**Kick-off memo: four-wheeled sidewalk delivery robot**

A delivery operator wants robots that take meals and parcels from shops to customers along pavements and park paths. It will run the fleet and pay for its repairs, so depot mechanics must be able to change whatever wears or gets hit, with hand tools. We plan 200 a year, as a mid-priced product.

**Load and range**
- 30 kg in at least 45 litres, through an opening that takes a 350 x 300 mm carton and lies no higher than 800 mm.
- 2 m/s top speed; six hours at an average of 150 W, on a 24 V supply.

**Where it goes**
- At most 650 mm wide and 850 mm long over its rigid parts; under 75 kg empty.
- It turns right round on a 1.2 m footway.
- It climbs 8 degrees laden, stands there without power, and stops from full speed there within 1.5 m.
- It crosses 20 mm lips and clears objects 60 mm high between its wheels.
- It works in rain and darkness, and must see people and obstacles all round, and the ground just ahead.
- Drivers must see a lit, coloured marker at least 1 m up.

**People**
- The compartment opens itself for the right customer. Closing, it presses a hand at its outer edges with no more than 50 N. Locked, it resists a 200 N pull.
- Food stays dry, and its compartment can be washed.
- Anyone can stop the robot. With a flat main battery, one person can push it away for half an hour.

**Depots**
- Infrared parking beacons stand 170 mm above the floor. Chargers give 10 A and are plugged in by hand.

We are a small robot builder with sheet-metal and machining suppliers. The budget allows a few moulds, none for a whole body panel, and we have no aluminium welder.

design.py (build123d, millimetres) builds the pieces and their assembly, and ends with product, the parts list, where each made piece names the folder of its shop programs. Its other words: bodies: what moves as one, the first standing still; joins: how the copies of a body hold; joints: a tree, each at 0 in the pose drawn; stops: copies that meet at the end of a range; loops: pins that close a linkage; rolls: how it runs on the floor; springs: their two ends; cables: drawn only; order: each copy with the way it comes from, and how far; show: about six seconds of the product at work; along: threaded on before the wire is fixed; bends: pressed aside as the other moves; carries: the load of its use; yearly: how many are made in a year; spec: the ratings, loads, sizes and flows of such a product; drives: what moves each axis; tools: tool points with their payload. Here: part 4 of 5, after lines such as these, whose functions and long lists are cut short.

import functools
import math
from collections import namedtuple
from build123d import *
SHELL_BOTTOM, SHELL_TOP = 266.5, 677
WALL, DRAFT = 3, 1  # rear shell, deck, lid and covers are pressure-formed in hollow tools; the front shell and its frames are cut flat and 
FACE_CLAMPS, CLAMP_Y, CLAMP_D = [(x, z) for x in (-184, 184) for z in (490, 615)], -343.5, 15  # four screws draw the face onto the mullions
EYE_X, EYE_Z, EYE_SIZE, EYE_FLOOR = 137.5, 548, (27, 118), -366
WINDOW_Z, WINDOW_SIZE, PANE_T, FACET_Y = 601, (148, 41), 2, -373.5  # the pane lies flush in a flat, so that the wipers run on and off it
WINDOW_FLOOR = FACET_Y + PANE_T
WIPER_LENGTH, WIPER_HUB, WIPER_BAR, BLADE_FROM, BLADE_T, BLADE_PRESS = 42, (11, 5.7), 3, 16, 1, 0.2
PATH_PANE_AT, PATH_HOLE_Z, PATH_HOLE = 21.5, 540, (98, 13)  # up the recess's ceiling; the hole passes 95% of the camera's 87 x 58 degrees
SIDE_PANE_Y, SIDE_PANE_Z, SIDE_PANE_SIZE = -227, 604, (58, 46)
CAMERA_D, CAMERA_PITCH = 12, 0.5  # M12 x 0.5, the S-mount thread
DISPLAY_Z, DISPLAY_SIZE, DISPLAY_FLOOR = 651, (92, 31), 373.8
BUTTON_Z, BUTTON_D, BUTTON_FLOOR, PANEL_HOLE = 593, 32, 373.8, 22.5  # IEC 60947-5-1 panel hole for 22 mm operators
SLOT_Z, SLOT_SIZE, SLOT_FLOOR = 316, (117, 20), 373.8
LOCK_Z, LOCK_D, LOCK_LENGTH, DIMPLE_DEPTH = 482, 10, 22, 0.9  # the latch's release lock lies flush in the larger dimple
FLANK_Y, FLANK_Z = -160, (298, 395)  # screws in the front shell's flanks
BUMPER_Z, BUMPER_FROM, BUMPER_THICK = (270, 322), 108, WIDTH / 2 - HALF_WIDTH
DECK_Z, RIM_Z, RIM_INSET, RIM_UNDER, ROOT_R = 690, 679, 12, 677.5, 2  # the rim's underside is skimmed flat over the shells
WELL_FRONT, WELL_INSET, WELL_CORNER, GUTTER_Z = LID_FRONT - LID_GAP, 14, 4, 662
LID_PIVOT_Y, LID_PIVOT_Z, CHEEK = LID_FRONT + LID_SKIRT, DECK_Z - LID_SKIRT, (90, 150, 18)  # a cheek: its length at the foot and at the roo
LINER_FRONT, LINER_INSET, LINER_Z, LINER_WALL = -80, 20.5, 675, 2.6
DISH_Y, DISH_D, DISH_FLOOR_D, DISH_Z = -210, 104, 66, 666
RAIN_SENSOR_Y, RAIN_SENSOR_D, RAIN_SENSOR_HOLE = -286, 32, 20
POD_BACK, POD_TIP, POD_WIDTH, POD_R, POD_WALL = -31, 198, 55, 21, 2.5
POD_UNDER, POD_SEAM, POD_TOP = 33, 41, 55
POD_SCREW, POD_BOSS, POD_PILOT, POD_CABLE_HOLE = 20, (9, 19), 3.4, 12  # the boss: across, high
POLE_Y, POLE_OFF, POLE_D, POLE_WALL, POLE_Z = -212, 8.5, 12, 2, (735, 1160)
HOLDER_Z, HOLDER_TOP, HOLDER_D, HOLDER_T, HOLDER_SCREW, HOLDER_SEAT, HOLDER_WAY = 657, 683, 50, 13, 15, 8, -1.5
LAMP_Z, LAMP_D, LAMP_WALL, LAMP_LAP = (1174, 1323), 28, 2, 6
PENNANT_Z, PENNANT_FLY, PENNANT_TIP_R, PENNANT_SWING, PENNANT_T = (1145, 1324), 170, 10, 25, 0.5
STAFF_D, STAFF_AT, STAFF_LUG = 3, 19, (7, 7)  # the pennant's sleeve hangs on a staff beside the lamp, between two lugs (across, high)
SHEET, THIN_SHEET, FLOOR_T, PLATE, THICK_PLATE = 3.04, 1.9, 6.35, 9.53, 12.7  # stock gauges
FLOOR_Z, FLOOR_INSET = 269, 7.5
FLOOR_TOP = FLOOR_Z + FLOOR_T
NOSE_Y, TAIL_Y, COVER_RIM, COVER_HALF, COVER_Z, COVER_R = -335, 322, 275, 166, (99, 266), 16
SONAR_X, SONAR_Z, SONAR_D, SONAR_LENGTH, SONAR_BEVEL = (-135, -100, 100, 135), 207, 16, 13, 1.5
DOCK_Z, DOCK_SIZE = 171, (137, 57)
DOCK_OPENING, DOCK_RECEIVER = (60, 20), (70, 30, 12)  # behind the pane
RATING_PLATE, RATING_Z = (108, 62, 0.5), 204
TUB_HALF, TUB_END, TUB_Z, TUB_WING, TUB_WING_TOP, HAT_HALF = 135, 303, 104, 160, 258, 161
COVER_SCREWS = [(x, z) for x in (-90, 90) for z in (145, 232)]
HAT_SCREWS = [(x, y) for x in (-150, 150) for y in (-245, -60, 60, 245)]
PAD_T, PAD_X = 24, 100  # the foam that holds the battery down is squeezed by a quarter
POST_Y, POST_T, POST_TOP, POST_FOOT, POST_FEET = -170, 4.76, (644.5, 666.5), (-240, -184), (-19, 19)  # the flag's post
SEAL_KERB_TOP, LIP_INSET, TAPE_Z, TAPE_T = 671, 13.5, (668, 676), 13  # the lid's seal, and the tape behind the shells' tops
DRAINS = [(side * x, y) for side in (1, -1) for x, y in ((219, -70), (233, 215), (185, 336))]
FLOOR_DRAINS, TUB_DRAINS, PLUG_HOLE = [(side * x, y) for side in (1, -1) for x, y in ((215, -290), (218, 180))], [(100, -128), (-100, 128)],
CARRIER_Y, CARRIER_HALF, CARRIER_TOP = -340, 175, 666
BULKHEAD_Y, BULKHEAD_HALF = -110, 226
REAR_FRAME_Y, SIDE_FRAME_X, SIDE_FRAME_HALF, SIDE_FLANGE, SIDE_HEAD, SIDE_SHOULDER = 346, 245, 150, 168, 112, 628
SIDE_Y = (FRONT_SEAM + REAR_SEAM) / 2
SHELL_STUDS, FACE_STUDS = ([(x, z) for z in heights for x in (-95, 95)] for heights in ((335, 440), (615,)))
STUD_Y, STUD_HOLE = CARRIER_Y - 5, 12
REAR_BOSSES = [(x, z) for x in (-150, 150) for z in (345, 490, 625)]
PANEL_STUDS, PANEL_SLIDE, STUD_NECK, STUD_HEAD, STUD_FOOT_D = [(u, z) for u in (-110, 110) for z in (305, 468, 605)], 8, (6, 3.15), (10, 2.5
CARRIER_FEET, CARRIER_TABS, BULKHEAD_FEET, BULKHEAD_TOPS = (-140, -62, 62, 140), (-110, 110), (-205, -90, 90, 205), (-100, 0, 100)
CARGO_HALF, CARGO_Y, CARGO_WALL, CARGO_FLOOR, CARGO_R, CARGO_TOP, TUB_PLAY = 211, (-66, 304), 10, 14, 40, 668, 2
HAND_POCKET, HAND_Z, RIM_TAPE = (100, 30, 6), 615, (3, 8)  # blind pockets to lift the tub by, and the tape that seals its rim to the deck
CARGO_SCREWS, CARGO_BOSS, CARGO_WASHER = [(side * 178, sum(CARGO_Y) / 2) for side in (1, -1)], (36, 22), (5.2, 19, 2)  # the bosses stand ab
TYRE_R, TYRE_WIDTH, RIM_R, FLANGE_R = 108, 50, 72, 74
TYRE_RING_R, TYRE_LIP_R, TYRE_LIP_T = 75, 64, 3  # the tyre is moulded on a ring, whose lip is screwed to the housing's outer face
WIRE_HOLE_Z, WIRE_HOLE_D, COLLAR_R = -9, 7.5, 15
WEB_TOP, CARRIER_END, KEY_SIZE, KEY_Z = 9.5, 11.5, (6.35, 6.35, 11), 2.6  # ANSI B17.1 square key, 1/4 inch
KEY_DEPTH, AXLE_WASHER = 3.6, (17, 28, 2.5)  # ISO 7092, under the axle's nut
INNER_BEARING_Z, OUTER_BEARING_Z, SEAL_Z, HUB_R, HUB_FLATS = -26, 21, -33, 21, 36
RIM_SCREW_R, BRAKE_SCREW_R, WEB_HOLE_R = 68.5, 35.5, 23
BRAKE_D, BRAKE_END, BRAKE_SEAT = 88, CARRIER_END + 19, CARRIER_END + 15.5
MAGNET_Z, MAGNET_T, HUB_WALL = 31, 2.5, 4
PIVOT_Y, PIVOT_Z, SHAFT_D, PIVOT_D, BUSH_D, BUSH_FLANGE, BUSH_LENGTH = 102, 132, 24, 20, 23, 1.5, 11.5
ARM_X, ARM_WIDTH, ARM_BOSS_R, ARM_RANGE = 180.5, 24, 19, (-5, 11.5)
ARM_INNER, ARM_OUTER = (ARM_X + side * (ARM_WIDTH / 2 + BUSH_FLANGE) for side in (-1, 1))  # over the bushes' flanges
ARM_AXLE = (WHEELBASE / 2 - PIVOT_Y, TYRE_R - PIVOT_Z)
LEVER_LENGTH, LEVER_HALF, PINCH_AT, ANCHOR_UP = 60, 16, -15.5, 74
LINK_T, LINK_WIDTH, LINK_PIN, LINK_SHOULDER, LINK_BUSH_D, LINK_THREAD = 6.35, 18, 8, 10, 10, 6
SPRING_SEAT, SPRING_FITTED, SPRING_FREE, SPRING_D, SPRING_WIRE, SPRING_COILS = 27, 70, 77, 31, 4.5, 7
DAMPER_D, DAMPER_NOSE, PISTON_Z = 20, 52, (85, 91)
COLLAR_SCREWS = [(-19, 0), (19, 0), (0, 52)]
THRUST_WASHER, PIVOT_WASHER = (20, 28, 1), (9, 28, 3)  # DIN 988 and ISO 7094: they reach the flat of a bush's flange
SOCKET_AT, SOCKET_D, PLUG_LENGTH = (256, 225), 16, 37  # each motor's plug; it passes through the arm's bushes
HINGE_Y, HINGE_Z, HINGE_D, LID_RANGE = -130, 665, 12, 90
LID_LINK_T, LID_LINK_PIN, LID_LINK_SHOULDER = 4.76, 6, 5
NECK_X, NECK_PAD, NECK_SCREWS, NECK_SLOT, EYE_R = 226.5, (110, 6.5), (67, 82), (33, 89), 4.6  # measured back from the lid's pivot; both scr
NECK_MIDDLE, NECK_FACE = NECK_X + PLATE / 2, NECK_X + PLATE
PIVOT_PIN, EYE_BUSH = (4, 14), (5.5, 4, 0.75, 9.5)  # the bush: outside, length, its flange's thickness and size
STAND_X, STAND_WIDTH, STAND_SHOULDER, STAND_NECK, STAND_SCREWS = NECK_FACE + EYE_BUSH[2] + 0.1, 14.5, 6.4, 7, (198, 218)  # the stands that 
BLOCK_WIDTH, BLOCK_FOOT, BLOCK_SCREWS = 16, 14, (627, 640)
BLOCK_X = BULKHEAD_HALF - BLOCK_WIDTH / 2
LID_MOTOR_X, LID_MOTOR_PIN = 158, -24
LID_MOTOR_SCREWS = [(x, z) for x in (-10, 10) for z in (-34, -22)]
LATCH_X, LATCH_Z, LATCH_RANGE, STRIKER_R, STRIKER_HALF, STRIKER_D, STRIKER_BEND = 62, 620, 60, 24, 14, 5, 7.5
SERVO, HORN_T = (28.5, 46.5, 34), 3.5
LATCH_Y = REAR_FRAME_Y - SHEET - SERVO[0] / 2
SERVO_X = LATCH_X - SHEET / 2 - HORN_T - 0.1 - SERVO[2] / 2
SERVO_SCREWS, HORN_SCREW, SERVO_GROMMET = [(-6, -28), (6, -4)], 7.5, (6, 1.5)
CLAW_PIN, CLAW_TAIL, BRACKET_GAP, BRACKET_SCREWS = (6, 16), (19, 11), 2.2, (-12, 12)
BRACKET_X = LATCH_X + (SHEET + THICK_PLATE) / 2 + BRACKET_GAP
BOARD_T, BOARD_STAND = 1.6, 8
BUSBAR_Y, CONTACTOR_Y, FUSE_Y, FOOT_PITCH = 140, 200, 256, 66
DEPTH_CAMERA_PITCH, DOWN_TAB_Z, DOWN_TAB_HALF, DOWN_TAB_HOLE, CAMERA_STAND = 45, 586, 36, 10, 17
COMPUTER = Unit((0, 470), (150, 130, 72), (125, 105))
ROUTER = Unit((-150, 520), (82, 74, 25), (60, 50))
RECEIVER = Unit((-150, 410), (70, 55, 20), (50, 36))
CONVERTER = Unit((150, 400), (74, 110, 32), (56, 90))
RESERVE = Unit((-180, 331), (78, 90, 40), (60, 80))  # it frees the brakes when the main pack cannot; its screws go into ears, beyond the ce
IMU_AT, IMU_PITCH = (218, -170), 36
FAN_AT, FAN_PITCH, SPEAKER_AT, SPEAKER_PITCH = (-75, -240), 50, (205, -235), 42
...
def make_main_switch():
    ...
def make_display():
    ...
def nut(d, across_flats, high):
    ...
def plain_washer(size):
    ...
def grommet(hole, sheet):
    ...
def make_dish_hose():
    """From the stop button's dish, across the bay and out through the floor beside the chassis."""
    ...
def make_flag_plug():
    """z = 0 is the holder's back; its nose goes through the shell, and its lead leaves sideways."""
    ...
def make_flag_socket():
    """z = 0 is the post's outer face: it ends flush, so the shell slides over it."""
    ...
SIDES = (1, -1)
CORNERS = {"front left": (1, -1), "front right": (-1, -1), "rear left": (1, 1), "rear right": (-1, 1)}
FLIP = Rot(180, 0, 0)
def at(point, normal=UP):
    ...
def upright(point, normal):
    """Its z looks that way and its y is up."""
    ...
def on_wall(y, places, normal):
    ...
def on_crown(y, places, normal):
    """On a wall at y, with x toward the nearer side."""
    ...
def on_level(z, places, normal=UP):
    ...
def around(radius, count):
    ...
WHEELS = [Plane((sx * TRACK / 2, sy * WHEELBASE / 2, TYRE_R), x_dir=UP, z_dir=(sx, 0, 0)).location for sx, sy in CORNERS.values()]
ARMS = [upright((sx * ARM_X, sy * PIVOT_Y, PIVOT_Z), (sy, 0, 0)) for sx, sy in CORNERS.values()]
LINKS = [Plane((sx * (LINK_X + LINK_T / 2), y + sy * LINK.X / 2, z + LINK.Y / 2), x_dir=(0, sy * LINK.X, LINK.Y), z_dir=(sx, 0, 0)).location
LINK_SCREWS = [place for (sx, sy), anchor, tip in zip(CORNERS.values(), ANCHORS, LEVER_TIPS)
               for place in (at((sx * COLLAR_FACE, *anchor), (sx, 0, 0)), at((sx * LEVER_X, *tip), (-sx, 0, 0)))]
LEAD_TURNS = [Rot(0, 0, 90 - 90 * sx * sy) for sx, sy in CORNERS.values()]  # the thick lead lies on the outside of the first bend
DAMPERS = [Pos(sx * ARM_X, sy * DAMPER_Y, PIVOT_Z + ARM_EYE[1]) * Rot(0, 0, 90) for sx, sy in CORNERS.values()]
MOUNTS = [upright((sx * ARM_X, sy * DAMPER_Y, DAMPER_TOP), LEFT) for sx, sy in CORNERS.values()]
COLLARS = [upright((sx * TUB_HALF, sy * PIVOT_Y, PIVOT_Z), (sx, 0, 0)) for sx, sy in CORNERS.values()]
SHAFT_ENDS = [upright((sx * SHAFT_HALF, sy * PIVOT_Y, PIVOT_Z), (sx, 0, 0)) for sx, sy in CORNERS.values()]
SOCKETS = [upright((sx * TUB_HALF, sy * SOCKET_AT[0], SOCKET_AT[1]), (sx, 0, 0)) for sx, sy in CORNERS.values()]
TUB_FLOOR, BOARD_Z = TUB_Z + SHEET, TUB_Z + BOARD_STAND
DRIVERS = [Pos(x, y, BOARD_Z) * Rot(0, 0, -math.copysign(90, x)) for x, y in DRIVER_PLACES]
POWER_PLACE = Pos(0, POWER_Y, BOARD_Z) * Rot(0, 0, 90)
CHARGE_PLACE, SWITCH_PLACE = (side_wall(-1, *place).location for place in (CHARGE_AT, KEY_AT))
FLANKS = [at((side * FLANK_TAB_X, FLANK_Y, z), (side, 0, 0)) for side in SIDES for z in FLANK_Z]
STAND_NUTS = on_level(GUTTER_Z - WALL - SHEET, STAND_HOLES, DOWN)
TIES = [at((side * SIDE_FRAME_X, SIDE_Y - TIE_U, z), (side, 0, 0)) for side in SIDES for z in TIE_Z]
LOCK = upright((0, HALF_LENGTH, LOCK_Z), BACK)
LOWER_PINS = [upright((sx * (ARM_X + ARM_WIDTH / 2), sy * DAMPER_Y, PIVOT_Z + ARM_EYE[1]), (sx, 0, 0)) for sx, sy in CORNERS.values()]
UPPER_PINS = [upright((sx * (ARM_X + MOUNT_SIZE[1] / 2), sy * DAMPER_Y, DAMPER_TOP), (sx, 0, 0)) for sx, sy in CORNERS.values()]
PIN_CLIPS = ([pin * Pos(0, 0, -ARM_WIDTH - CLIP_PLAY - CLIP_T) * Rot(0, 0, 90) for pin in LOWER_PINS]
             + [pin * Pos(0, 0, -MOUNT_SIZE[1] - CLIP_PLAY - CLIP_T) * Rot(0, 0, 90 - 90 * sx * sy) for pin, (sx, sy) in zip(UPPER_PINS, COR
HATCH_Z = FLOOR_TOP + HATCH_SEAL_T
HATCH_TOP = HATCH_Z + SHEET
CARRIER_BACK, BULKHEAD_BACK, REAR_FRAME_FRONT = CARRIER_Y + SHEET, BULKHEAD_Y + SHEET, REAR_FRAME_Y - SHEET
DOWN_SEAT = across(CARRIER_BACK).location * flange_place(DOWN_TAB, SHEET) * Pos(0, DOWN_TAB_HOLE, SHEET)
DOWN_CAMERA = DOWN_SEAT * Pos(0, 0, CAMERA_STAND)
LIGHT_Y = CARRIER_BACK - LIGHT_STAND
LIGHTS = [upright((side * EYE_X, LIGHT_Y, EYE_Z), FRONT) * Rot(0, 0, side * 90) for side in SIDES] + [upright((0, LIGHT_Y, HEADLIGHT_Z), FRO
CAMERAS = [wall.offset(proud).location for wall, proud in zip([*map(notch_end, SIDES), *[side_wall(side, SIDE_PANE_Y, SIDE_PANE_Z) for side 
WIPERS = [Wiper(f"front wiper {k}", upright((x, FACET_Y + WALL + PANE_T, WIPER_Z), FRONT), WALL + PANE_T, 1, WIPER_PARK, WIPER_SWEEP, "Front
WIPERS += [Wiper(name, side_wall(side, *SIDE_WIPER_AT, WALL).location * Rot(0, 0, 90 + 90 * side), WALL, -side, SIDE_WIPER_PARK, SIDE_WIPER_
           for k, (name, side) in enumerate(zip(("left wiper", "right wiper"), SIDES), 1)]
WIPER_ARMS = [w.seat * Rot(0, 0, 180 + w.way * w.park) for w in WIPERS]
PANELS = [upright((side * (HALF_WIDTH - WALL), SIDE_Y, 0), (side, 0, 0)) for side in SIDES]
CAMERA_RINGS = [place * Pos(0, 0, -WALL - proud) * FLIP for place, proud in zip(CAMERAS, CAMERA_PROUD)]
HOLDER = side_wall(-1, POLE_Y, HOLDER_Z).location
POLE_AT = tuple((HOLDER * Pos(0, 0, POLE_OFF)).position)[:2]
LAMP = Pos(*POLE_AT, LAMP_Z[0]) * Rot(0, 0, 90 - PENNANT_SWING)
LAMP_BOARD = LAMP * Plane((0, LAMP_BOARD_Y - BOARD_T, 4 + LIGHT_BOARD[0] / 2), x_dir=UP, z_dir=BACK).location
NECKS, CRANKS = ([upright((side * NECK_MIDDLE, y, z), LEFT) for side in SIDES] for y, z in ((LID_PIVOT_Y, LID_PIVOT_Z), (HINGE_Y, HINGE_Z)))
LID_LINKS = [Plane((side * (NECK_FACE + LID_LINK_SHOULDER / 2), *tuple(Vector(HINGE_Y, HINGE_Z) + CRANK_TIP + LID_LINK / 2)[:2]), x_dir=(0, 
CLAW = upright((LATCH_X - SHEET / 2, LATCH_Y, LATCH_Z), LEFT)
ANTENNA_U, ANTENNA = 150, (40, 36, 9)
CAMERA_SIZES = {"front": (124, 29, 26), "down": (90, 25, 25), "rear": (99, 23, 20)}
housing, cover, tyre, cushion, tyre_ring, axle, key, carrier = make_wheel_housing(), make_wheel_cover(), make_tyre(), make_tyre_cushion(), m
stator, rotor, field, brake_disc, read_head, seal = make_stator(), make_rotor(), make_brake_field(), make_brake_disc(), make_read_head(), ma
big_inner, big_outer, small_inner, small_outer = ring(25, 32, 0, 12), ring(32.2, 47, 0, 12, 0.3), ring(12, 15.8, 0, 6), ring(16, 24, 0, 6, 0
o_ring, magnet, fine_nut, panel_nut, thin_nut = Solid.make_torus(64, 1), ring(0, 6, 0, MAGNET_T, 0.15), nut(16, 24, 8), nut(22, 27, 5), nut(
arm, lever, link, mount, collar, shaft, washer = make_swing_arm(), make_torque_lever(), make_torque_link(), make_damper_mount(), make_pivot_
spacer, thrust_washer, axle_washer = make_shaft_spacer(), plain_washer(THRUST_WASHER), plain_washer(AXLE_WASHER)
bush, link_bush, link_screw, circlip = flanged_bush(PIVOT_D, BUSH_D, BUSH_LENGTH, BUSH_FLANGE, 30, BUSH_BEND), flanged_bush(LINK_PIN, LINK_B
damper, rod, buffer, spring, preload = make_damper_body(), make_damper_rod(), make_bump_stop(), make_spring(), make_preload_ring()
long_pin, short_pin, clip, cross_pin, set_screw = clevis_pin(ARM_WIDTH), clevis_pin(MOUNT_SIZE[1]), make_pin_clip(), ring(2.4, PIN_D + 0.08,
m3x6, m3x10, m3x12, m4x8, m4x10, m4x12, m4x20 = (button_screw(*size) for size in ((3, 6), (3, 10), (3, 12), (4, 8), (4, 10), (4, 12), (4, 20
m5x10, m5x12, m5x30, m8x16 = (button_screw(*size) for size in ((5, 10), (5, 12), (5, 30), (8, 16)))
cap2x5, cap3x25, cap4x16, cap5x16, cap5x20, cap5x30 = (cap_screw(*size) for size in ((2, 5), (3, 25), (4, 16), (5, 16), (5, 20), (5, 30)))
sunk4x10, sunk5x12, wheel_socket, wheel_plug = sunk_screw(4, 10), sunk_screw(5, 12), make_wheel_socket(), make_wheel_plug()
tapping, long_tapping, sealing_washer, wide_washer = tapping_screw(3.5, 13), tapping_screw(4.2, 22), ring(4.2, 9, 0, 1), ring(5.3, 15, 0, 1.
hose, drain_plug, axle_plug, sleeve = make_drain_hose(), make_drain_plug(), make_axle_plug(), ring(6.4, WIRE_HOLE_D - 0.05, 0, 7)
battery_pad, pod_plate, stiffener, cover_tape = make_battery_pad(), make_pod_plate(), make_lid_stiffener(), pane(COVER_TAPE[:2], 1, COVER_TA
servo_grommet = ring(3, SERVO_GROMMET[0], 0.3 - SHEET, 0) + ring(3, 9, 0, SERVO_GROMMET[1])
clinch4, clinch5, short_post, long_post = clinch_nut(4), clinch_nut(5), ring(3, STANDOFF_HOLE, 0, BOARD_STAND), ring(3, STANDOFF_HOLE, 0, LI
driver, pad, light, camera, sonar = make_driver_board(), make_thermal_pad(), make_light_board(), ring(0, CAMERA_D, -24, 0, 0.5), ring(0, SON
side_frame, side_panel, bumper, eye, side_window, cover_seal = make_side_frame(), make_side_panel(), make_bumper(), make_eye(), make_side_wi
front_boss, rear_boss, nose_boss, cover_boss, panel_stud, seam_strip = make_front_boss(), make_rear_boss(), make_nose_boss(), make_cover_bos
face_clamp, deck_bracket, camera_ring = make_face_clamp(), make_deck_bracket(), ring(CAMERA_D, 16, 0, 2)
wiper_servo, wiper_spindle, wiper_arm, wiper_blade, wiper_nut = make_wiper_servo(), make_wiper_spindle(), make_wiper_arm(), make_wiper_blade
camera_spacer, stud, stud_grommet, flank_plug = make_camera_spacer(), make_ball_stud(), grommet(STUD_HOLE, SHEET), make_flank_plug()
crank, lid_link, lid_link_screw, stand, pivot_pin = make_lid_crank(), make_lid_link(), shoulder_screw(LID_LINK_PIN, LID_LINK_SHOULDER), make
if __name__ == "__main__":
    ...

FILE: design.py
    eye_bush, cargo_spacer, cargo_washer = flanged_bush(PIVOT_PIN[0], *EYE_BUSH), ring(5.3, 8, 0, CARGO_BOSS[1]), plain_washer(CARGO_WASHER)
    pod_base, pod_cap, antenna, neck, block, small_grommet = make_pod_base(), make_pod_cap(), case(ANTENNA, 4), make_gooseneck(), make_hinge_block(), grommet(CABLE_HOLE, SHEET)

    assembly = Compound(children=[
        Pos(0, 0, TUB_Z) * make_chassis_tub(),  # Chassis tub-1
        Pos(0, 0, FLOOR_Z) * make_floor(),  # Floor-1
        Pos(0, 0, FLOOR_Z) * make_floor_seal(),  # Floor seal-1
        Pos(0, 0, HATCH_Z) * make_battery_hatch(),  # Battery hatch-1
        Pos(0, 0, HATCH_Z) * make_bay_hatch(),  # Bay hatch-1
        Pos(0, 0, FLOOR_TOP) * make_battery_hatch_gasket(),  # Battery hatch gasket-1
        Pos(0, 0, FLOOR_TOP) * make_bay_hatch_gasket(),  # Bay hatch gasket-1
        Pos(0, 0, TUB_FLOOR) * make_battery_tray(),  # Battery tray-1
        Pos(0, 0, BATTERY_Z) * make_battery(),  # Battery-1
        *[Pos(side * PAD_X, 0, HATCH_Z - PAD_T) * battery_pad for side in SIDES],  # Battery pad
        *[upright((0, way * COVER_RIM, 0), (0, way, 0)) * cover_seal for way in (-1, 1)],  # Cover seal
        *[Pos(0, way * (COVER_RIM + COVER_TAPE[1] / 2 - 0.3), COVER_Z[1] - 0.1) * cover_tape for way in (-1, 1)],  # Cover tape
        Pos() * make_nose(),  # Nose-1
        Pos() * make_rear_cover(),  # Rear cover-1
        *[p * nose_boss for p in on_wall(-TUB_END, NOSE_BOSSES, FRONT)],  # Nose boss
        *[p * cover_boss for p in on_wall(TUB_END, COVER_SCREWS, BACK)],  # Cover boss
        upright((0, NOSE_Y + DOCK_DEPTH, DOCK_Z), FRONT) * make_dock_window(),  # Dock window-1
        upright((0, NOSE_Y + DOCK_DEPTH + COVER_END, DOCK_Z), BACK) * case(DOCK_RECEIVER, 3),  # Dock receiver-1
        upright((0, TAIL_Y, RATING_Z), BACK) * case(RATING_PLATE, 3),  # Rating plate-1
        *[p * sonar for p in on_wall(NOSE_Y + 1, [(x, SONAR_Z) for x in SONAR_X], FRONT)],  # Ultrasonic sensor
        *[p * tapping for p in on_wall(SHEET - TUB_END, NOSE_BOSSES, BACK) + on_wall(TUB_END - SHEET, COVER_SCREWS, FRONT)],  # Cover screw
        *[p * clinch5 for p in on_level(FLOOR_Z - SHEET, HAT_SCREWS, DOWN) + on_wall(BULKHEAD_BACK, BLOCK_HOLES, BACK) + [tie * Pos(0, 0, -2 * SHEET) * FLIP for tie in TIES]],  # Clinch nut M5
        *[p * clinch4 for p in on_level(TUB_Z, SWITCH_FEET, DOWN) + on_level(GUTTER_Z - WALL - SHEET, GUTTER_SCREWS, DOWN) + on_level(HATCH_Z, FAN_SCREWS, DOWN) + on_wall(CARRIER_BACK, DECK_SCREWS, BACK) + FLANKS + STAND_NUTS],  # Clinch nut M4
        *[p * sunk5x12 for p in on_level(FLOOR_TOP, HAT_SCREWS + MOUNT_SCREWS)],  # Floor screw
        *[p * sunk4x10 for p in on_level(HATCH_TOP, HATCH_SCREWS)],  # Hatch screw
        *[p * wheel_socket for p in SOCKETS],  # Wheel socket
        *[p * Pos(0, 0, -SHEET) * FLIP * fine_nut for p in SOCKETS],  # Socket nut
        *[p * wheel_plug for p in SOCKETS],  # Wheel plug
        CHARGE_PLACE * make_charge_socket(),  # Charge socket-1
        SWITCH_PLACE * make_main_switch(),  # Main switch-1
        CHARGE_PLACE * Pos(0, 0, -FLANK_DEPTH) * flank_plug,  # Charge plug-1
        SWITCH_PLACE * Pos(0, 0, -FLANK_DEPTH) * flank_plug,  # Switch plug-1

        *[p * short_post for p in on_level(TUB_Z, DRIVER_POSTS + POWER_POSTS)],  # Board standoff
        *[p * Pos(*PAD_AT, SHEET - BOARD_STAND) * pad for p in DRIVERS],  # Thermal pad
        *[p * driver for p in DRIVERS],  # Motor driver board
        POWER_PLACE * make_power_board(),  # Power board-1
        *[p * m3x6 for p in on_level(BOARD_Z + BOARD_T, DRIVER_POSTS + POWER_POSTS) + on_wall(LIGHT_Y - BOARD_T, LIGHT_POSTS, FRONT)],  # Board screw
        Pos(0, BUSBAR_Y, TUB_FLOOR) * footed((52, 30), FOOT_PITCH, 30),  # Distribution block-1
        Pos(0, CONTACTOR_Y, TUB_FLOOR) * make_contactor(),  # Contactor-1
        Pos(0, FUSE_Y, TUB_FLOOR) * footed((52, 26), FOOT_PITCH, 28),  # Main fuse-1
        *[p * m4x8 for p in on_level(TUB_FLOOR + 3, SWITCH_FEET) + on_level(FLOOR_TOP + 3, SPEAKER_SCREWS + IMU_SCREWS) + on_wall(BULKHEAD_BACK, UNIT_SCREWS, BACK)],  # Unit screw with nylon patch

        *[p * collar for p in COLLARS],  # Pivot collar
        *[p * Pos(*hole, -SHEET) * FLIP * m5x12 for p in COLLARS for hole in COLLAR_SCREWS],  # Collar screw with nylon patch
        *[p * at((0, -SHAFT_R - 6, THICK_PLATE / 2), FRONT) * set_screw for p in COLLARS],  # Set screw
        *[at((0, way * PIVOT_Y, PIVOT_Z), LEFT) * shaft for way in (-1, 1)],  # Cross shaft
        *[at((sx * ARM_INNER, sy * PIVOT_Y, PIVOT_Z), (-sx, 0, 0)) * spacer for sx, sy in CORNERS.values()],  # Shaft spacer
        *[p * arm for p in ARMS],  # Swing arm
        *[p * Pos(*bore) * turn * Pos(0, 0, ARM_WIDTH / 2) * bush for p in ARMS for bore in ((0, 0), ARM_AXLE) for turn in (Pos(), FLIP)],  # Pivot bush
        *[p * washer for p in SHAFT_ENDS],  # Pivot washer
        *[p * Pos(0, 0, PIVOT_WASHER[2]) * m8x16 for p in SHAFT_ENDS],  # Pivot screw
        *[p * Pos(0, 0, LEVER_Z) * lever for p in WHEELS],  # Torque lever
        *[p * at((PINCH_AT, LEVER_HALF, LEVER_Z + PLATE / 2), BACK) * cap5x30 for p in WHEELS],  # Clamp screw
        *[p * Pos(0, 0, LEVER_Z - CIRCLIP[1] - 0.05) * circlip for p in WHEELS],  # Axle circlip
        *[p * link for p in LINKS],  # Torque link

        *[p * Pos(*eye) * turn * Pos(0, 0, LINK_T / 2) * link_bush for p in LINKS for eye, turn in zip(LINK_EYES, (FLIP, Pos()))],  # Link bush
        *[p * link_screw for p in LINK_SCREWS],  # Link screw
        *[p * mount for p in MOUNTS],  # Damper mount
        *[p * damper for p in DAMPERS],  # Damper body
        *[p * rod for p in DAMPERS],  # Damper rod
        *[p * buffer for p in DAMPERS],  # Bump stop
        *[p * Pos(0, 0, SPRING_SEAT) * spring for p in DAMPERS],  # Suspension spring
        *[p * Pos(0, 0, NUT_Z) * preload for p in DAMPERS],  # Preload ring
        *[p * long_pin for p in LOWER_PINS],  # Lower damper pin
        *[p * short_pin for p in UPPER_PINS],  # Upper damper pin
        *[p * clip for p in PIN_CLIPS],  # Pin clip

        *[p * axle for p in WHEELS],  # Axle
        *[p * Pos(0, 0, AXLE_SHOULDER - THRUST_WASHER[2]) * thrust_washer for p in WHEELS],  # Thrust washer
        *[p * key for p in WHEELS],  # Axle key
        *[p * turn * axle_plug for p, turn in zip(WHEELS, LEAD_TURNS)],  # Axle cable seal
        *[p * at((side * (COLLAR_R - 7), 0, WIRE_HOLE_Z), (side, 0, 0)) * sleeve for p in WHEELS for side in SIDES],  # Wire sleeve
        *[p * carrier for p in WHEELS],  # Stator carrier
        *[p * stator for p in WHEELS],  # Wheel stator
        *[p * Pos(0, 0, WEB_TOP) * axle_washer for p in WHEELS],  # Axle washer
        *[p * Pos(0, 0, WEB_TOP + AXLE_WASHER[2]) * fine_nut for p in WHEELS],  # Axle nut
        *[p * field for p in WHEELS],  # Brake field
        *[p * brake_disc for p in WHEELS],  # Brake disc
        *[p * hole * Pos(0, 0, BRAKE_SEAT) * cap3x25 for p in WHEELS for hole in around(BRAKE_SCREW_R, 3)],  # Brake screw
        *[p * Pos(0, 0, OUTER_BEARING_Z) * small_inner for p in WHEELS],  # Outer bearing inner ring
        *[p * Pos(0, 0, OUTER_BEARING_Z) * small_outer for p in WHEELS],  # Outer bearing outer ring
        *[p * Pos(0, 0, INNER_BEARING_Z) * big_inner for p in WHEELS],  # Inner bearing inner ring
        *[p * Pos(0, 0, INNER_BEARING_Z) * big_outer for p in WHEELS],  # Inner bearing outer ring
        *[p * read_head for p in WHEELS],  # Wheel encoder
        *[p * Pos(0, 0, MAGNET_Z) * magnet for p in WHEELS],  # Encoder magnet
        *[p * housing for p in WHEELS],  # Wheel housing
        *[p * rotor for p in WHEELS],  # Wheel rotor
        *[p * Rot(90 - 90 * sx, 0, 0) * tyre for p, (sx, sy) in zip(WHEELS, CORNERS.values())],  # Tyre
        *[p * cushion for p in WHEELS],  # Tyre cushion
        *[p * tyre_ring for p in WHEELS],  # Tyre ring
        *[p * cover for p in WHEELS],  # Wheel cover
        *[p * Pos(0, 0, SEAL_Z - 0.3) * seal for p in WHEELS],  # Shaft seal
        *[p * Pos(0, 0, RING_GROOVE[1] + RING_GROOVE[2] / 2) * o_ring for p in WHEELS],  # Cover O-ring
        *[p * hole * Pos(0, 0, COVER_BACK) * FLIP * m3x12 for p in WHEELS for hole in around(RIM_SCREW_R, 6)],  # Rim screw
        *[p * hole * Pos(0, 0, TYRE_WIDTH / 2 + TYRE_LIP_T) * m3x12 for p in WHEELS for hole in around(RIM_SCREW_R, 6)],  # Tyre screw

        across(CARRIER_BACK).location * make_camera_carrier(),  # Camera carrier-1
        across(BULKHEAD_BACK).location * make_bulkhead(),  # Bulkhead-1
        across(REAR_FRAME_Y).location * make_rear_frame(),  # Rear frame-1
        *[upright((side * SIDE_FRAME_X, SIDE_Y, 0), (-side, 0, 0)) * side_frame for side in SIDES],  # Side frame
        *[p * m5x10 for p in on_level(FLOOR_TOP + SHEET, FRAME_SCREWS) + TIES],  # Frame screw with nylon patch
        across(POST_Y).location * make_flag_post(),  # Flag post-1
        *[p * m5x10 for p in on_level(FLOOR_TOP + POST_T, POST_SCREWS)],  # Post screw
        *[p * long_post for p in on_wall(CARRIER_BACK, LIGHT_POSTS, FRONT)],  # Light standoff
        *[p * light for p in LIGHTS + [LAMP_BOARD]],  # Light board
        upright((0, CARRIER_Y, WINDOW_Z), FRONT) * depth_camera(CAMERA_SIZES["front"]),  # Front depth camera-1
        DOWN_CAMERA * depth_camera(CAMERA_SIZES["down"]),  # Path depth camera-1
        *[DOWN_SEAT * Pos(x, 0) * camera_spacer for x, z in CAMERA_SCREWS],  # Camera spacer
        upright((0, REAR_FRAME_Y, SLOT_Z), BACK) * depth_camera(CAMERA_SIZES["rear"]),  # Rear depth camera-1
        *[p * m3x6 for p in on_wall(CARRIER_BACK, CAMERA_SCREWS, BACK) + [DOWN_SEAT * Pos(x, 0, -SHEET) * FLIP for x, z in CAMERA_SCREWS] + on_wall(REAR_FRAME_FRONT, REAR_CAMERA_SCREWS, FRONT)],  # Camera screw
        on_wall(BULKHEAD_Y, [COMPUTER.at], FRONT)[0] * make_computer(),  # Computer-1
        on_wall(BULKHEAD_Y, [ROUTER.at], FRONT)[0] * case(ROUTER.size, 3, grid(ROUTER.pitch)),  # Router-1
        on_wall(BULKHEAD_Y, [RECEIVER.at], FRONT)[0] * case(RECEIVER.size, 3, grid(RECEIVER.pitch)),  # Satellite receiver-1
        on_wall(BULKHEAD_Y, [CONVERTER.at], FRONT)[0] * case(CONVERTER.size, 3, grid(CONVERTER.pitch)),  # Converter-1
        on_wall(BULKHEAD_Y, [RESERVE.at], FRONT)[0] * make_reserve_battery(),  # Reserve battery-1
        Pos(*IMU_AT, FLOOR_TOP) * footed((26, 24), IMU_PITCH, 14),  # Inertial unit-1
        Pos(*FAN_AT, HATCH_TOP) * make_fan(),  # Fan-1
        *[p * m4x20 for p in on_level(HATCH_TOP + 15, FAN_SCREWS)],  # Fan screw
        Pos(*SPEAKER_AT, FLOOR_TOP) * make_speaker(),  # Speaker-1
        Pos(*TRUNK_AT, HATCH_Z) * grommet(TRUNK_D, SHEET),  # Grommet-1
        *[p * small_grommet for p in on_wall(CARRIER_Y, CARRIER_WAYS, BACK) + on_wall(REAR_FRAME_Y, [REAR_WAY], FRONT)],  # Small grommet

        Pos() * make_front_shell(),  # Front shell-1
        Pos() * make_face_frame(),  # Face frame-1
        Pos() * make_band_frame(),  # Band frame-1
        Pos() * make_face_cover(),  # Face-1
        Pos() * make_light_band(),  # Light band-1
        Pos() * make_rear_shell(),  # Rear shell-1
        *[p * front_boss for p in on_crown(STUD_Y, SHELL_STUDS, FRONT)],  # Front boss
        *[p * rear_boss for p in on_crown(REAR_FRAME_Y, REAR_BOSSES, BACK)],  # Rear boss
        *[p * face_clamp for p in on_crown(CLAMP_Y, FACE_CLAMPS, FRONT)],  # Face clamp
        *[p * tapping for p in on_wall(CLAMP_Y, FACE_CLAMPS, BACK)],  # Face screw
        *[side_wall(side, FLANK_Y, z).location * m4x8 for side in SIDES for z in FLANK_Z],  # Flank screw
        *[p * Pos(0, (SHELL_BOTTOM + SHELL_TOP) / 2) * side_panel for p in PANELS],  # Side panel
        *[p * Pos(end * ((PANEL_LENGTH - SEAM_STRIP[0]) / 2 + STRIP_LAP), FLOOR_TOP + 6 + SEAM_STRIP[1] / 2) * FLIP * seam_strip for p in PANELS for end in SIDES],  # Seam strip
        *[Pos(0, 0, sum(BUMPER_Z) / 2) * Rot(0, turn, 0) * bumper for turn in (0, 180)],  # Bumper
        *[p * stud for p in on_wall(STUD_Y, SHELL_STUDS + FACE_STUDS, BACK)],  # Ball stud
        *[p * stud_grommet for p in on_wall(CARRIER_Y, SHELL_STUDS + FACE_STUDS, BACK)],  # Stud grommet
        *[p * tapping for p in on_wall(REAR_FRAME_FRONT, REAR_BOSSES, FRONT)],  # Shell screw
        *[p * Pos(u, z) * FLIP * panel_stud for p in PANELS for u, z in PANEL_STUDS],  # Panel stud
        *[upright((side * EYE_X, EYE_FLOOR, EYE_Z), FRONT) * eye for side in SIDES],  # Eye diffuser
        upright((0, WINDOW_FLOOR, WINDOW_Z), FRONT) * make_front_window(),  # Front window-1
        RECESS_CEILING.location * Pos(0, PATH_PANE_AT) * make_down_window(),  # Path window-1
        *[side_wall(side, SIDE_PANE_Y, SIDE_PANE_Z).location * side_window for side in SIDES],  # Side window
        *[p * camera for p in CAMERAS],  # Side camera
        *[p * camera_ring for p in CAMERA_RINGS],  # Camera lock ring
        *[w.seat * wiper_servo for w in WIPERS],  # Wiper servo
        *[w.seat * Pos(0, 0, w.wall) * wiper_nut for w in WIPERS],  # Wiper nut
        *[p * wiper_spindle for p in WIPER_ARMS],  # Wiper spindle
        *[p * wiper_arm for p in WIPER_ARMS],  # Wiper arm
        *[p * upright((0, BLADE_T / 2, 0), FRONT) * wiper_blade for p in WIPER_ARMS],  # Wiper blade
        *[p * Pos(0, 0, WIPER_SCREW_Z) * cap2x5 for p in WIPER_ARMS],  # Wiper screw
        upright((0, SLOT_FLOOR, SLOT_Z), BACK) * make_rear_window(),  # Rear window-1
        upright((0, DISPLAY_FLOOR, DISPLAY_Z), BACK) * make_display(),  # Display-1
        upright((0, BUTTON_FLOOR, BUTTON_Z), BACK) * make_lid_button(),  # Lid button-1
        LOCK * make_release_lock(),  # Release lock-1
        LOCK * Pos(0, 0, -WALL - DIMPLE_DEPTH) * FLIP * nut(LOCK_D, 16, 5),  # Lock nut-1
        Pos() * make_cargo_tub(),  # Cargo tub-1
        Pos(0, 0, CARGO_TOP - RIM_TAPE[1]) * make_cargo_seal(),  # Cargo seal-1
        *[p * cargo_spacer for p in on_level(FLOOR_TOP, CARGO_SCREWS)],  # Cargo spacer
        *[p * cargo_washer for p in on_level(FLOOR_TOP + CARGO_BOSS[1], CARGO_SCREWS)],  # Cargo washer
        *[p * m5x30 for p in on_level(FLOOR_TOP + CARGO_BOSS[1] + CARGO_WASHER[2], CARGO_SCREWS)],  # Cargo screw

        Pos() * make_deck(),  # Deck-1
        Pos() * make_deck_lip(),  # Deck lip-1
        *[across(CARRIER_Y).location * Pos(x, 0) * deck_bracket for x in CARRIER_TABS],  # Deck bracket
        Pos(0, 0, TAPE_Z[0]) * make_deck_seal(),  # Deck seal-1
        Pos() * make_dish_hose(),  # Dish hose-1
        *[p * sealing_washer for p in on_level(GUTTER_Z, GUTTER_SCREWS) + on_level(GUTTER_Z + SHEET, STAND_HOLES)],  # Sealing washer
        *[p * m4x10 for p in on_level(GUTTER_Z + 1, GUTTER_SCREWS)],  # Top screw with nylon patch
        *[p * hose for p in on_level(GUTTER_Z, DRAINS)],  # Drain hose
        *[p * drain_plug for p in on_level(FLOOR_Z, FLOOR_DRAINS) + on_level(TUB_Z, TUB_DRAINS)],  # Drain plug
        *[p * m4x10 for p in on_wall(CARRIER_Y - THIN_SHEET, DECK_SCREWS, FRONT)],  # Deck screw
        Pos(0, DISH_Y, DISH_Z) * make_stop_button(),  # Emergency stop button-1
        *[p * panel_nut for p in (CHARGE_PLACE * Pos(0, 0, -WALL) * FLIP, at((0, BUTTON_FLOOR - WALL, BUTTON_Z), FRONT), at((0, DISH_Y, DISH_Z - WALL), DOWN), SWITCH_PLACE * Pos(0, 0, -WALL) * FLIP)],  # Panel nut
        Pos(0, RAIN_SENSOR_Y, DECK_Z) * turned([(0, -14), (9.5, -14), (9.5, 0), (RAIN_SENSOR_D / 2, 0), (RAIN_SENSOR_D / 2, 1), (0, 2)]),  # Light sensor-1
        *[pod_place(side) * pod_base for side in SIDES],  # Pod base
        *[pod_place(side) * pod_cap for side in SIDES],  # Pod cap
        *[pod_place(side) * Pos(ANTENNA_U, 0, POD_UNDER + POD_WALL) * antenna for side in SIDES],  # Antenna
        *[pod_place(side) * Pos(0, 0, -WALL - SHEET) * pod_plate for side in SIDES],  # Pod plate
        *[pod_place(side) * Pos(u, 0, -WALL - SHEET) * FLIP * long_tapping for side in SIDES for u in (-POD_SCREW, POD_SCREW)],  # Pod screw

        Pos(0, HINGE_Y, HINGE_Z) * make_hinge_shaft(),  # Hinge shaft-1
        *[p * crank for p in CRANKS],  # Lid crank
        *[p * lid_link for p in LID_LINKS],  # Lid link
        *[p * Pos(*eye_, -LID_LINK_SHOULDER / 2) * lid_link_screw for p in LID_LINKS for eye_ in LID_LINK_EYES],  # Lid link screw
        *[p * neck for p in NECKS],  # Gooseneck
        *[Pos(side * STAND_X, LID_PIVOT_Y, GUTTER_Z) * Rot(0, 0, 90 - 90 * side) * stand for side in SIDES],  # Lid stand
        *[p * m4x12 for p in on_level(GUTTER_Z + SHEET + 1, STAND_HOLES)],  # Stand screw
        *[at((side * STAND_X, LID_PIVOT_Y, LID_PIVOT_Z), (-side, 0, 0)) * eye_bush for side in SIDES],  # Stand bush
        *[at((side * NECK_X, LID_PIVOT_Y, LID_PIVOT_Z), (side, 0, 0)) * pivot_pin for side in SIDES],  # Lid pivot pin
        *[at((x, HINGE_Y - 10, HINGE_Z), BACK) * cross_pin for x in HINGE_PINS],  # Hinge pin
        *[upright((side * BLOCK_X, HINGE_Y, HINGE_Z), LEFT) * block for side in SIDES],  # Hinge block
        *[p * cap5x20 for p in on_wall(BULKHEAD_Y - BLOCK_FOOT, BLOCK_HOLES, FRONT)],  # Block screw
        Pos(LID_MOTOR_X, HINGE_Y, HINGE_Z) * make_lid_motor(),  # Lid motor-1
        Pos(LID_MOTOR_X, HINGE_Y, HINGE_Z) * make_lid_motor_hub(),  # Lid motor output-1
        Pos() * make_lid(),  # Lid-1
        Pos() * make_lid_liner(),  # Lid liner-1
        *[Pos(side * NECK_MIDDLE, LID_PIVOT_Y, LINER_Z + LINER_WALL) * stiffener for side in SIDES],  # Lid stiffener
        *[p * cap4x16 for p in on_level(LINER_Z - NECK_PAD[1], NECK_HOLES, DOWN)],  # Neck screw
        Pos(0, 0, LINER_Z - GASKET_T) * make_lid_gasket(),  # Lid gasket-1
        Pos(LATCH_X, LATCH_Y, LATCH_Z + STRIKER_R) * make_striker(),  # Striker-1
        *[p * thin_nut for p in on_level(LINER_Z, STRIKER_LEGS, DOWN) + on_level(LINER_Z + LINER_WALL + 1.2, STRIKER_LEGS)],  # Striker nut
        *[p * wide_washer for p in on_level(LINER_Z + LINER_WALL, STRIKER_LEGS)],  # Striker washer
        Pos(SERVO_X, LATCH_Y, LATCH_Z) * make_latch_servo(),  # Latch servo-1
        CLAW * make_latch_horn(),  # Latch servo horn-1
        CLAW * make_latch_claw(),  # Latch claw-1
        *[CLAW * Pos(side * HORN_SCREW, 0, SHEET) * m3x6 for side in SIDES],  # Claw screw
        *[p * servo_grommet for p in on_wall(REAR_FRAME_Y, SERVO_HOLES, BACK)],  # Servo grommet
        *[p * m3x10 for p in on_wall(REAR_FRAME_Y + SERVO_GROMMET[1], SERVO_HOLES, BACK)],  # Servo screw

        upright((BRACKET_X, LATCH_Y, LATCH_Z), LEFT) * make_latch_bracket(),  # Latch bracket-1
        CLAW * Pos(0, 0, 0.1) * ring(0, CLAW_PIN[0], 0, CLAW_PIN[1], 0.6),  # Claw pin-1
        *[p * m4x10 for p in on_wall(REAR_FRAME_Y, BRACKET_HOLES, BACK)],  # Bracket screw

        HOLDER * make_pole_holder(),  # Pole holder-1
        *[HOLDER * Pos(side * HOLDER_SCREW, 0, HOLDER_SEAT) * cap5x16 for side in SIDES],  # Holder screw
        Pos(*POLE_AT, POLE_Z[0]) * make_pole(),  # Flag pole-1
        Pos(*POLE_AT, HOLDER_TOP) * make_spring_base(),  # Flag spring base-1
        HOLDER * Pos(0, HOLDER_WAY) * make_flag_plug(),  # Flag plug-1
        HOLDER * Pos(0, HOLDER_WAY, -WALL) * make_flag_socket(),  # Flag socket-1
        LAMP * make_lamp_socket(),  # Lamp socket-1
        LAMP * make_lamp_tube(),  # Lamp tube-1
        LAMP * Pos(0, 0, LAMP_Z[1] - LAMP_Z[0]) * make_lamp_cap(),  # Lamp cap-1
        LAMP * Pos(STAFF_AT, 0, STAFF_Z[0] - LAMP_Z[0]) * make_pennant_staff(),  # Pennant staff-1
        LAMP * upright((STAFF_AT, SLEEVE_R + PENNANT_T, sum(PENNANT_Z) / 2 - LAMP_Z[0]), FRONT) * make_pennant(),  # Pennant-1
    ])


# ================================================================ the product
def made(folder, material, finish, **more):
    return {"folder": folder, "material": material, "finish": finish, **more}


def bought(name, finish, material, grams, **more):
    return {"bought": name, "finish": finish, "material": material, "grams": grams, **more}


def standard(name):
    return {"bought": name, "finish": "stainless steel", "material": "stainless steel"}


def thread(male, d, pitch, start, end):
    return {"male": male, "d": d, "pitch": pitch, "from": list(start), "to": list(end)}


def tapped(places, d, pitch, depth):
    return [thread(False, d, pitch, (x, y, 0), (x, y, depth)) for x, y in places]


def copies(name, first, last=None):
    return [f"{name}-{k}" for k in (range(1, first + 1) if last is None else range(first, last + 1))]


def share(name, each, k):
    """The copies that belong to corner k."""
    return copies(name, each * (k - 1) + 1, each * k)


def put(names, way=None, travel=30, **more):
    names = [names] if isinstance(names, str) else names
    return {"put": names, **({"from": [round(v, 4) for v in way], "travel": travel} if way else {}), **more}


def fed(names, *moves):
    """Put in along several straight moves, listed from its place outward."""
    return {"put": names, "path": [list(move) for move in moves]}


def group(name, steps, way, travel):
    return [{"group": name, "steps": steps}, put("@" + name, way, travel)]


def point(place, x=0, y=0, z=0):
    return [round(v, 2) for v in (place * Pos(x, y, z)).position]


WHITE, BLACK, ALLOY, POWDER = "#f4f2ee paint", "#17181b plastic", "aluminium", "#1c1c1e paint"
SHEET_ALLOY, BAR_ALLOY, SMOKED = "aluminium 5052-H32", "aluminium 6061-T6", "#23262c plastic"
HUB_MOTOR = "frameless outer-rotor BLDC motor 130 x 28, 24 V, 27 slots, 30 poles, 7.5 N m rated, 22 N m peak, with Hall sensors and thermistor"
BRAKE = "flat spring-applied brake 88 x 19, 24 V 12 W, 10 N m, disc for a 36 mm hexagon"
DAMPER = "oil damper 145 mm between eyes, 18 mm stroke"
LID_DRIVE = "worm gear servo motor 24 V 30 W, self-locking, 6 N m rated, clutch that slips at 8 N m opening and 3 N m closing, absolute encoder on its hollow output"
LATCH_DRIVE = "smart servo 24 V 5 W, 353:1, 3.3 N m stall, absolute encoder, CAN, IP68"
WIPER_DRIVE = "sealed micro servo 5 V 1 W, 0.2 N m stall, serial bus, with M7 mounting nose, IP67"
CAMERA_THREADS = tapped([(x, 0) for x, z in CAMERA_SCREWS], 3, 0.5, 5)

PIECES = {
    "Front shell": made("front_shell", "PC-ABS", WHITE), "Rear shell": made("rear_shell", "PC-ABS", WHITE), "Side panel": made("side_panel", "PC-ABS", WHITE),
    "Deck": made("deck", "PC-ABS", WHITE), "Lid": made("lid", "PC-ABS", WHITE), "Lid liner": made("lid_liner", "PC-ABS", "light grey plastic"),
    **{f"{name} boss": made(f"{name.lower()}_boss", "ABS", "light grey plastic") for name in ("Front", "Rear", "Nose", "Cover")}, "Panel stud": made("panel_stud", "ABS", "light grey plastic"),
    "Face frame": made("face_frame", "ABS", BLACK), "Band frame": made("band_frame", "ABS", "white plastic"),
    "Seam strip": made("seam_strip", "ABS", "white plastic"), "Deck lip": made("deck_lip", "ABS", "white plastic"), "Deck bracket": made("deck_bracket", SHEET_ALLOY, ALLOY), "Face clamp": made("face_clamp", "PA12", BLACK),
    "Face": made("face", "ASA", BLACK), "Light band": made("light_band", "PC", "#9496a2 plastic"), "Bumper": made("bumper", "foam", "#ebe5d6 plastic"),
    "Pod base": made("pod_base", "ASA", BLACK), "Pod cap": made("pod_cap", "ASA", BLACK), "Nose": made("nose", "ASA", BLACK), "Rear cover": made("rear_cover", "ASA", BLACK),
    "Cargo tub": made("cargo_tub", "foam", "dark grey plastic"), "Lid gasket": made("lid_gasket", "foam", "black rubber"), "Battery pad": made("battery_pad", "foam", "black rubber"),
    "Cover seal": made("cover_seal", "foam", "black rubber"), "Eye diffuser": made("eye", "acrylic", "#a6c4fa plastic"), "Front window": made("front_window", "acrylic", SMOKED), "Path window": made("path_window", "acrylic", SMOKED),
    "Side window": made("side_window", "acrylic", SMOKED), "Rear window": made("rear_window", "acrylic", SMOKED), "Dock window": made("dock_window", "acrylic", BLACK),
    "Chassis tub": made("chassis_tub", SHEET_ALLOY, POWDER), "Floor": made("floor", SHEET_ALLOY, "black anodised aluminium"), "Battery hatch": made("hatch", SHEET_ALLOY, ALLOY),
    "Bay hatch": made("bay_hatch", SHEET_ALLOY, ALLOY), "Flag post": made("flag_post", "mild steel S235", "zinc steel"), "Pod plate": made("pod_plate", SHEET_ALLOY, ALLOY), "Lid stiffener": made("lid_stiffener", BAR_ALLOY, ALLOY),
    "Battery hatch gasket": made("hatch_gasket", "rubber EPDM", "black rubber"), "Bay hatch gasket": made("bay_hatch_gasket", "rubber EPDM", "black rubber"),
    "Battery tray": made("battery_tray", SHEET_ALLOY, ALLOY), "Camera carrier": made("camera_carrier", SHEET_ALLOY, ALLOY), "Bulkhead": made("bulkhead", SHEET_ALLOY, ALLOY),
    "Rear frame": made("rear_frame", SHEET_ALLOY, ALLOY), "Side frame": made("side_frame", SHEET_ALLOY, ALLOY),
    "Swing arm": made("swing_arm", BAR_ALLOY, ALLOY), "Torque lever": made("torque_lever", BAR_ALLOY, ALLOY), "Torque link": made("torque_link", BAR_ALLOY, "black anodised aluminium"),
    "Damper mount": made("damper_mount", BAR_ALLOY, "black anodised aluminium"),
    "Pivot collar": made("pivot_collar", BAR_ALLOY, "black anodised aluminium"), "Cross shaft": made("cross_shaft", "alloy steel 42CrMo4", "chrome"),
    "Suspension spring": made("spring", "spring steel", POWDER), "Shaft spacer": made("shaft_spacer", "stainless steel 303", "stainless steel"),
    "Preload ring": made("preload_ring", BAR_ALLOY, "black anodised aluminium", threads=[thread(False, DAMPER_D, 1.5, (0, 0, 0), (0, 0, 9))]),
    "Axle": made("axle", "alloy steel 42CrMo4", "nickel"), "Stator carrier": made("stator_carrier", BAR_ALLOY, ALLOY), "Wheel housing": made("wheel_housing", "aluminium A356", ALLOY),
    "Wheel cover": made("wheel_cover", "aluminium A356", ALLOY), "Tyre": made("tyre", "rubber NR", "#2b2b2d rubber"), "Tyre cushion": made("tyre_cushion", "rubber NR", "black rubber"), "Tyre ring": made("tyre_ring", BAR_ALLOY, ALLOY),
    "Hinge shaft": made("hinge_shaft", "stainless steel 303", "stainless steel"), "Gooseneck": made("gooseneck", BAR_ALLOY, ALLOY), "Hinge block": made("hinge_block", "acetal (POM)", "black plastic"),
    "Lid crank": made("lid_crank", BAR_ALLOY, ALLOY), "Lid link": made("lid_link", "acetal (POM)", "black plastic"), "Lid stand": made("lid_stand", "stainless steel 304", "stainless steel"),
    "Latch claw": made("latch_claw", "stainless steel 304", "stainless steel"), "Striker": made("striker", "stainless steel 304", "stainless steel"), "Latch bracket": made("latch_bracket", BAR_ALLOY, ALLOY),
    "Wiper arm": made("wiper_arm", "PA12", BLACK), "Wiper blade": made("wiper_blade", "rubber EPDM", "black rubber"),
    "Pole holder": made("pole_holder", "PA12", BLACK), "Lamp socket": made("lamp_socket", "PA12", BLACK),
    "Lamp tube": made("lamp_tube", "PC", "#f3e9f5 plastic"), "Lamp cap": made("lamp_cap", "PA12", BLACK), "Pennant": made("pennant", "fabric", "#e0b420 fabric"), "Pennant staff": made("pennant_staff", "stainless steel 304", "stainless steel"),
    "Light board": made("light_board", "FR4", "white plastic"), "Motor driver board": made("driver_board", "FR4", "blue plastic"), "Power board": made("power_board", "FR4", "green plastic"),

    "Wheel stator": bought(HUB_MOTOR, "copper", "steel", 1290), "Wheel rotor": bought(HUB_MOTOR, "steel", "steel", 425),
    "Brake field": bought(BRAKE, "blackened steel", "steel", 540), "Brake disc": bought(BRAKE, "dark grey plastic", "steel", 40),
    "Wheel encoder": bought("magnetic encoder read head 5 V, 4096 counts", "green plastic", "FR4", 1), "Encoder magnet": {"bought": "MAGNET 6x2.5"},
    # the wheel bearings are bought with ISO 5753 C3 radial play, because their outer rings are tight in aluminium
    **{f"{place} bearing {ring_} ring": {"bought": "BEARING " + size, "clearance": "C3"} for place, size in (("Inner", "6005"), ("Outer", "6901")) for ring_ in ("inner", "outer")},
    "Shaft seal": bought("radial shaft seal 25 x 37 x 7, NBR", "black rubber", "rubber NBR", 6), "Cover O-ring": {"bought": "ORING 126x2", "material": "rubber NBR"},
    "Axle cable seal": bought("rubber cable seal for a 12 mm bore and four leads", "black rubber", "rubber NBR", 1), "Wire sleeve": bought("nylon sleeve 6.4 x 7.5 x 7", BLACK, "PA6", 0.1),
    "Lower damper pin": bought("grooved clevis pin 8 h8, grip 24", "stainless steel", "stainless steel", 12), "Upper damper pin": bought("grooved clevis pin 8 h8, grip 30", "stainless steel", "stainless steel", 15),
    "Pin clip": standard("DIN6799 6"), "Hinge pin": bought("spring pin ISO 8752 4 x 20", "stainless steel", "stainless steel", 1.3),
    "Sealing washer": bought("bonded sealing washer M4, steel and EPDM", "stainless steel", "stainless steel", 0.3), "Striker washer": bought("large washer ISO 7093 M5", "stainless steel", "stainless steel", 1.4),
    "Drain hose": bought("flanged rubber drain hose 8 x 400", "black rubber", "rubber EPDM", 13), "Drain plug": bought("rubber drain plug with duckbill valve, for a 12 mm hole", "black rubber", "rubber EPDM", 1),
    "Dish hose": bought("flanged rubber drain hose 8 x 480", "black rubber", "rubber EPDM", 16), "Flag pole": bought("glass-fibre tube 12 x 8, 425 long", WHITE, "glass fibre", 51),
    "Deck seal": bought("self-adhesive closed-cell EPDM foam tape 13 x 8", "black rubber", "foam", 30), "Cover tape": bought("self-adhesive closed-cell EPDM foam tape 12 x 4.5", "black rubber", "foam", 2),
    "Rating plate": bought("blank self-adhesive aluminium plate 108 x 62 x 0.5", ALLOY, "aluminium", 9), "Dock receiver": bought("infrared homing receiver 5 V, potted", BLACK, "ABS", 25),
    "Release lock": bought("emergency release lock with pull-out core and cord, flush, with weather cap", WHITE, "brass", 15, threads=[thread(True, LOCK_D, 0.75, (0, 0, -DIMPLE_DEPTH), (0, 0, -LOCK_LENGTH))]),
    "Lock nut": standard("ISO4035 M10x0.75"), "Claw pin": standard("ISO2338 6x16"), "Servo grommet": bought("rubber mounting grommet for M3 and a 6 mm hole", "black rubber", "rubber EPDM", 0.2),
    "Main switch": bought("key switch 22 mm, tow - off - run, two poles, 24 V 16 A, IP65", "stainless steel", "stainless steel", 50, threads=[thread(True, 22, 1.5, (0, 0, 0), (0, 0, -14))]),
    "Axle key": bought("square key 1/4 inch x 11, round ends", "steel", "steel", 3), "Axle nut": {"bought": "ISO4035 M16x1.5"},
    "Axle washer": bought("hardened washer ISO 7092 M16, 300 HV", "zinc steel", "steel", 7.6), "Thrust washer": bought("shim ring DIN 988 20 x 28 x 1", "stainless steel", "stainless steel", 2.4),
    "Damper body": bought(DAMPER, "black anodised aluminium", "aluminium", 90, threads=[thread(True, DAMPER_D, 1.5, (0, 0, NUT_Z - 12), (0, 0, NUT_Z + 18))]),
    "Damper rod": bought(DAMPER, "blackened steel", "steel", 70), "Bump stop": bought(DAMPER, "black rubber", "rubber NR", 3),
    "Link bush": bought("flanged polymer plain bearing 8 x 10 x 7.5", "dark grey plastic", "acetal", 0.5),
    "Link screw": bought("shoulder screw ISO 7379 8 x 10, M6", "stainless steel", "stainless steel", 11, threads=[thread(True, LINK_THREAD, 1, (0, 0, 0), (0, 0, -11))]),
    "Lid link screw": bought("shoulder screw ISO 7379 6 x 5, M5", "stainless steel", "stainless steel", 5, threads=[thread(True, TIP_THREAD, 0.8, (0, 0, 0), (0, 0, -9.5))]),
    "Stand bush": bought("flanged polymer plain bearing 4 x 5.5 x 4", "dark grey plastic", "acetal", 0.1), "Lid pivot pin": standard("ISO2338 4x14"),
    "Cargo seal": bought("self-adhesive closed-cell EPDM foam tape 8 x 3", "black rubber", "foam", 6), "Cargo spacer": bought("spacer sleeve 5.3 x 8 x 22", "stainless steel", "stainless steel", 5),
    "Cargo washer": bought("bonded sealing washer M5 x 19, steel and EPDM", "stainless steel", "stainless steel", 2.4),
    "Axle circlip": bought("circlip DIN 471 20", "stainless steel", "stainless steel", 1.4),
    "Pivot bush": bought("flanged PTFE-lined bronze plain bearing 20 x 23 x 11.5", "bronze", "bronze", 13), "Pivot washer": bought("extra large washer ISO 7094 M8", "stainless steel", "stainless steel", 13),
    "Battery": bought("lithium-ion battery pack 25.2 V 50 Ah, with protection board (BMS) and thermistor", "#2f5d9b plastic", "ABS", 8000),
    "Reserve battery": bought("lithium-ion battery pack 25.2 V 2.6 Ah, with protection board (BMS), thermistor and 5 A fuse", "#2f5d9b plastic", "ABS", 390, threads=tapped(grid(RESERVE.pitch), 4, 0.7, 8)),
    "Contactor": bought("DC contactor 100 A, coil 24 V 4 W", BLACK, "PA6", 190), "Main fuse": bought("two-way fuse holder with bolt-down fuses 80 A and 15 A, 32 V", BLACK, "PA6", 90),
    "Distribution block": bought("distribution block with four blade fuses 25 A, one of 2 A and a negative bus", "grey plastic", "PA6", 140),
    "Thermal pad": bought("soft thermal gap pad 70 x 26 x 5.5, 3 W/mK", "light blue rubber", "silicone", 26),
    "Charge socket": bought("charging socket 30 V 10 A with sprung flap and a contact that the plug opens, IP67", BLACK, "PA6", 40, threads=[thread(True, 22, 1.5, (0, 0, 0), (0, 0, -14))]),
    "Emergency stop button": bought("emergency stop button 22 mm, 40 mm mushroom, three NC contacts, IP67", "#c0282e plastic", "PA6", 60, threads=[thread(True, 22, 1.5, (0, 0, 0), (0, 0, -16))]),
    "Lid button": bought("vandal-proof push button 22 mm, two poles, 24 V 3 A, IP67", "#55575a paint", "stainless steel", 45, threads=[thread(True, 22, 1.5, (0, 0, 0), (0, 0, -15))]),
    "Panel nut": bought("panel nut M22 x 1.5", "nickel", "brass", 10, threads=[thread(False, 22, 1.5, (0, 0, 0), (0, 0, 5))]),
    "Display": bought("status display module 5 V 1 W, IP65", SMOKED, "PC", 45), "Light sensor": bought("daylight and rain sensor 5 V", "#3a3c40 plastic", "PC", 15),
    "Ultrasonic sensor": bought("ultrasonic range sensor 5 V, IP67", BLACK, "PBT", 15),
    "Side camera": bought("wide-angle camera with M12 x 0.5 barrel, 5 V 1 W, IP67", "#101114 plastic", "aluminium", 15, threads=[thread(True, CAMERA_D, CAMERA_PITCH, (0, 0, 0), (0, 0, -24))]),
    "Camera lock ring": bought("lock ring M12 x 0.5, with sealing face", "black anodised aluminium", "aluminium", 0.5, threads=tapped([(0, 0)], CAMERA_D, CAMERA_PITCH, 2)),
    "Front depth camera": bought("stereo depth camera 5 V 3.5 W, 124 mm", "dark grey paint", "aluminium", 116, threads=CAMERA_THREADS),
    "Path depth camera": bought("stereo depth camera 5 V 3.5 W, 90 mm", "dark grey paint", "aluminium", 75, threads=CAMERA_THREADS),
    "Rear depth camera": bought("stereo depth camera 5 V 3.5 W, 99 mm", "dark grey paint", "aluminium", 72, threads=CAMERA_THREADS),
    "Computer": bought("embedded AI computer 12 V 40 W, with CAN and heat sink", "dark grey paint", "aluminium", 1900, threads=tapped(grid(COMPUTER.pitch), 4, 0.7, 8)),
    "Router": bought("LTE and Wi-Fi router 12 V 5 W, with antenna sockets", "grey paint", "aluminium", 250, threads=tapped(grid(ROUTER.pitch), 4, 0.7, 8)),
    "Satellite receiver": bought("RTK GNSS receiver 5 V 1 W, with antenna sockets", "grey paint", "aluminium", 120, threads=tapped(grid(RECEIVER.pitch), 4, 0.7, 8)),
    "Converter": bought("DC-DC converter 24 V to 12 V 10 A and 5 V 5 A", ALLOY, "aluminium", 480, threads=tapped(grid(CONVERTER.pitch), 4, 0.7, 8)),
    "Inertial unit": bought("inertial measurement unit 5 V", "orange paint", "aluminium", 30), "Antenna": bought("GNSS and LTE patch antenna", "beige plastic", "ceramic", 45),
    "Fan": bought("fan 60 x 15, 12 V 1.5 W", BLACK, "PBT", 45), "Speaker": bought("waterproof speaker 50 mm, 5 W", BLACK, "ABS", 90),
    "Lid motor": bought(LID_DRIVE, "zinc steel", "steel", 520, threads=[thread(False, 4, 0.7, (x, BULKHEAD_Y - HINGE_Y, z), (x, BULKHEAD_Y - HINGE_Y - 8, z)) for x, z in LID_MOTOR_SCREWS]),
    "Lid motor output": bought(LID_DRIVE, "steel", "steel", 75),
    "Latch servo": bought(LATCH_DRIVE, BLACK, "aluminium", 92, threads=[thread(False, 3, 0.5, (x, SERVO[0] / 2, z), (x, SERVO[0] / 2 - 6, z)) for x, z in SERVO_SCREWS]),
    "Latch servo horn": bought(LATCH_DRIVE, ALLOY, "aluminium", 4, threads=tapped([(side * HORN_SCREW, 0) for side in SIDES], 3, 0.5, -HORN_T)),
    "Wheel socket": bought("sealed panel socket M16, 3 x 25 A and 10 signal contacts, keyed, IP67", BLACK, "PA6", 14, threads=[thread(True, SOCKET_D, 1.5, (0, 0, 0), (0, 0, -16))]),
    "Wheel plug": bought("sealed push-in motor plug 16 mm, 3 x 25 A and 10 signal contacts, keyed, IP67", BLACK, "TPE", 16),
    "Socket nut": standard("ISO4035 M16x1.5"), "Grommet": bought("split rubber grommet for a 40 mm hole", "black rubber", "rubber EPDM", 6),
    "Charge plug": bought("latching plug, 4 poles, 16 A, keyed A", BLACK, "PA6", 6), "Switch plug": bought("latching plug, 4 poles, 16 A, keyed B", BLACK, "PA6", 6),
    "Ball stud": bought("ball stud 9 mm with a 3.5 mm thread-forming screw", "stainless steel", "stainless steel", 6, threads=[thread(True, 3.5, -1.3, (0, 0, 0), (0, 0, -9))]),
    "Stud grommet": bought("rubber ball-stud grommet for a 12 mm hole", "black rubber", "rubber EPDM", 1),
    "Camera spacer": bought("hexagon spacer M3 x 17, male and female", "nickel", "brass", 3.5, threads=[*tapped([(0, 0)], 3, 0.5, 6), thread(True, 3, 0.5, (0, 0, CAMERA_STAND), (0, 0, CAMERA_STAND + 4))]),
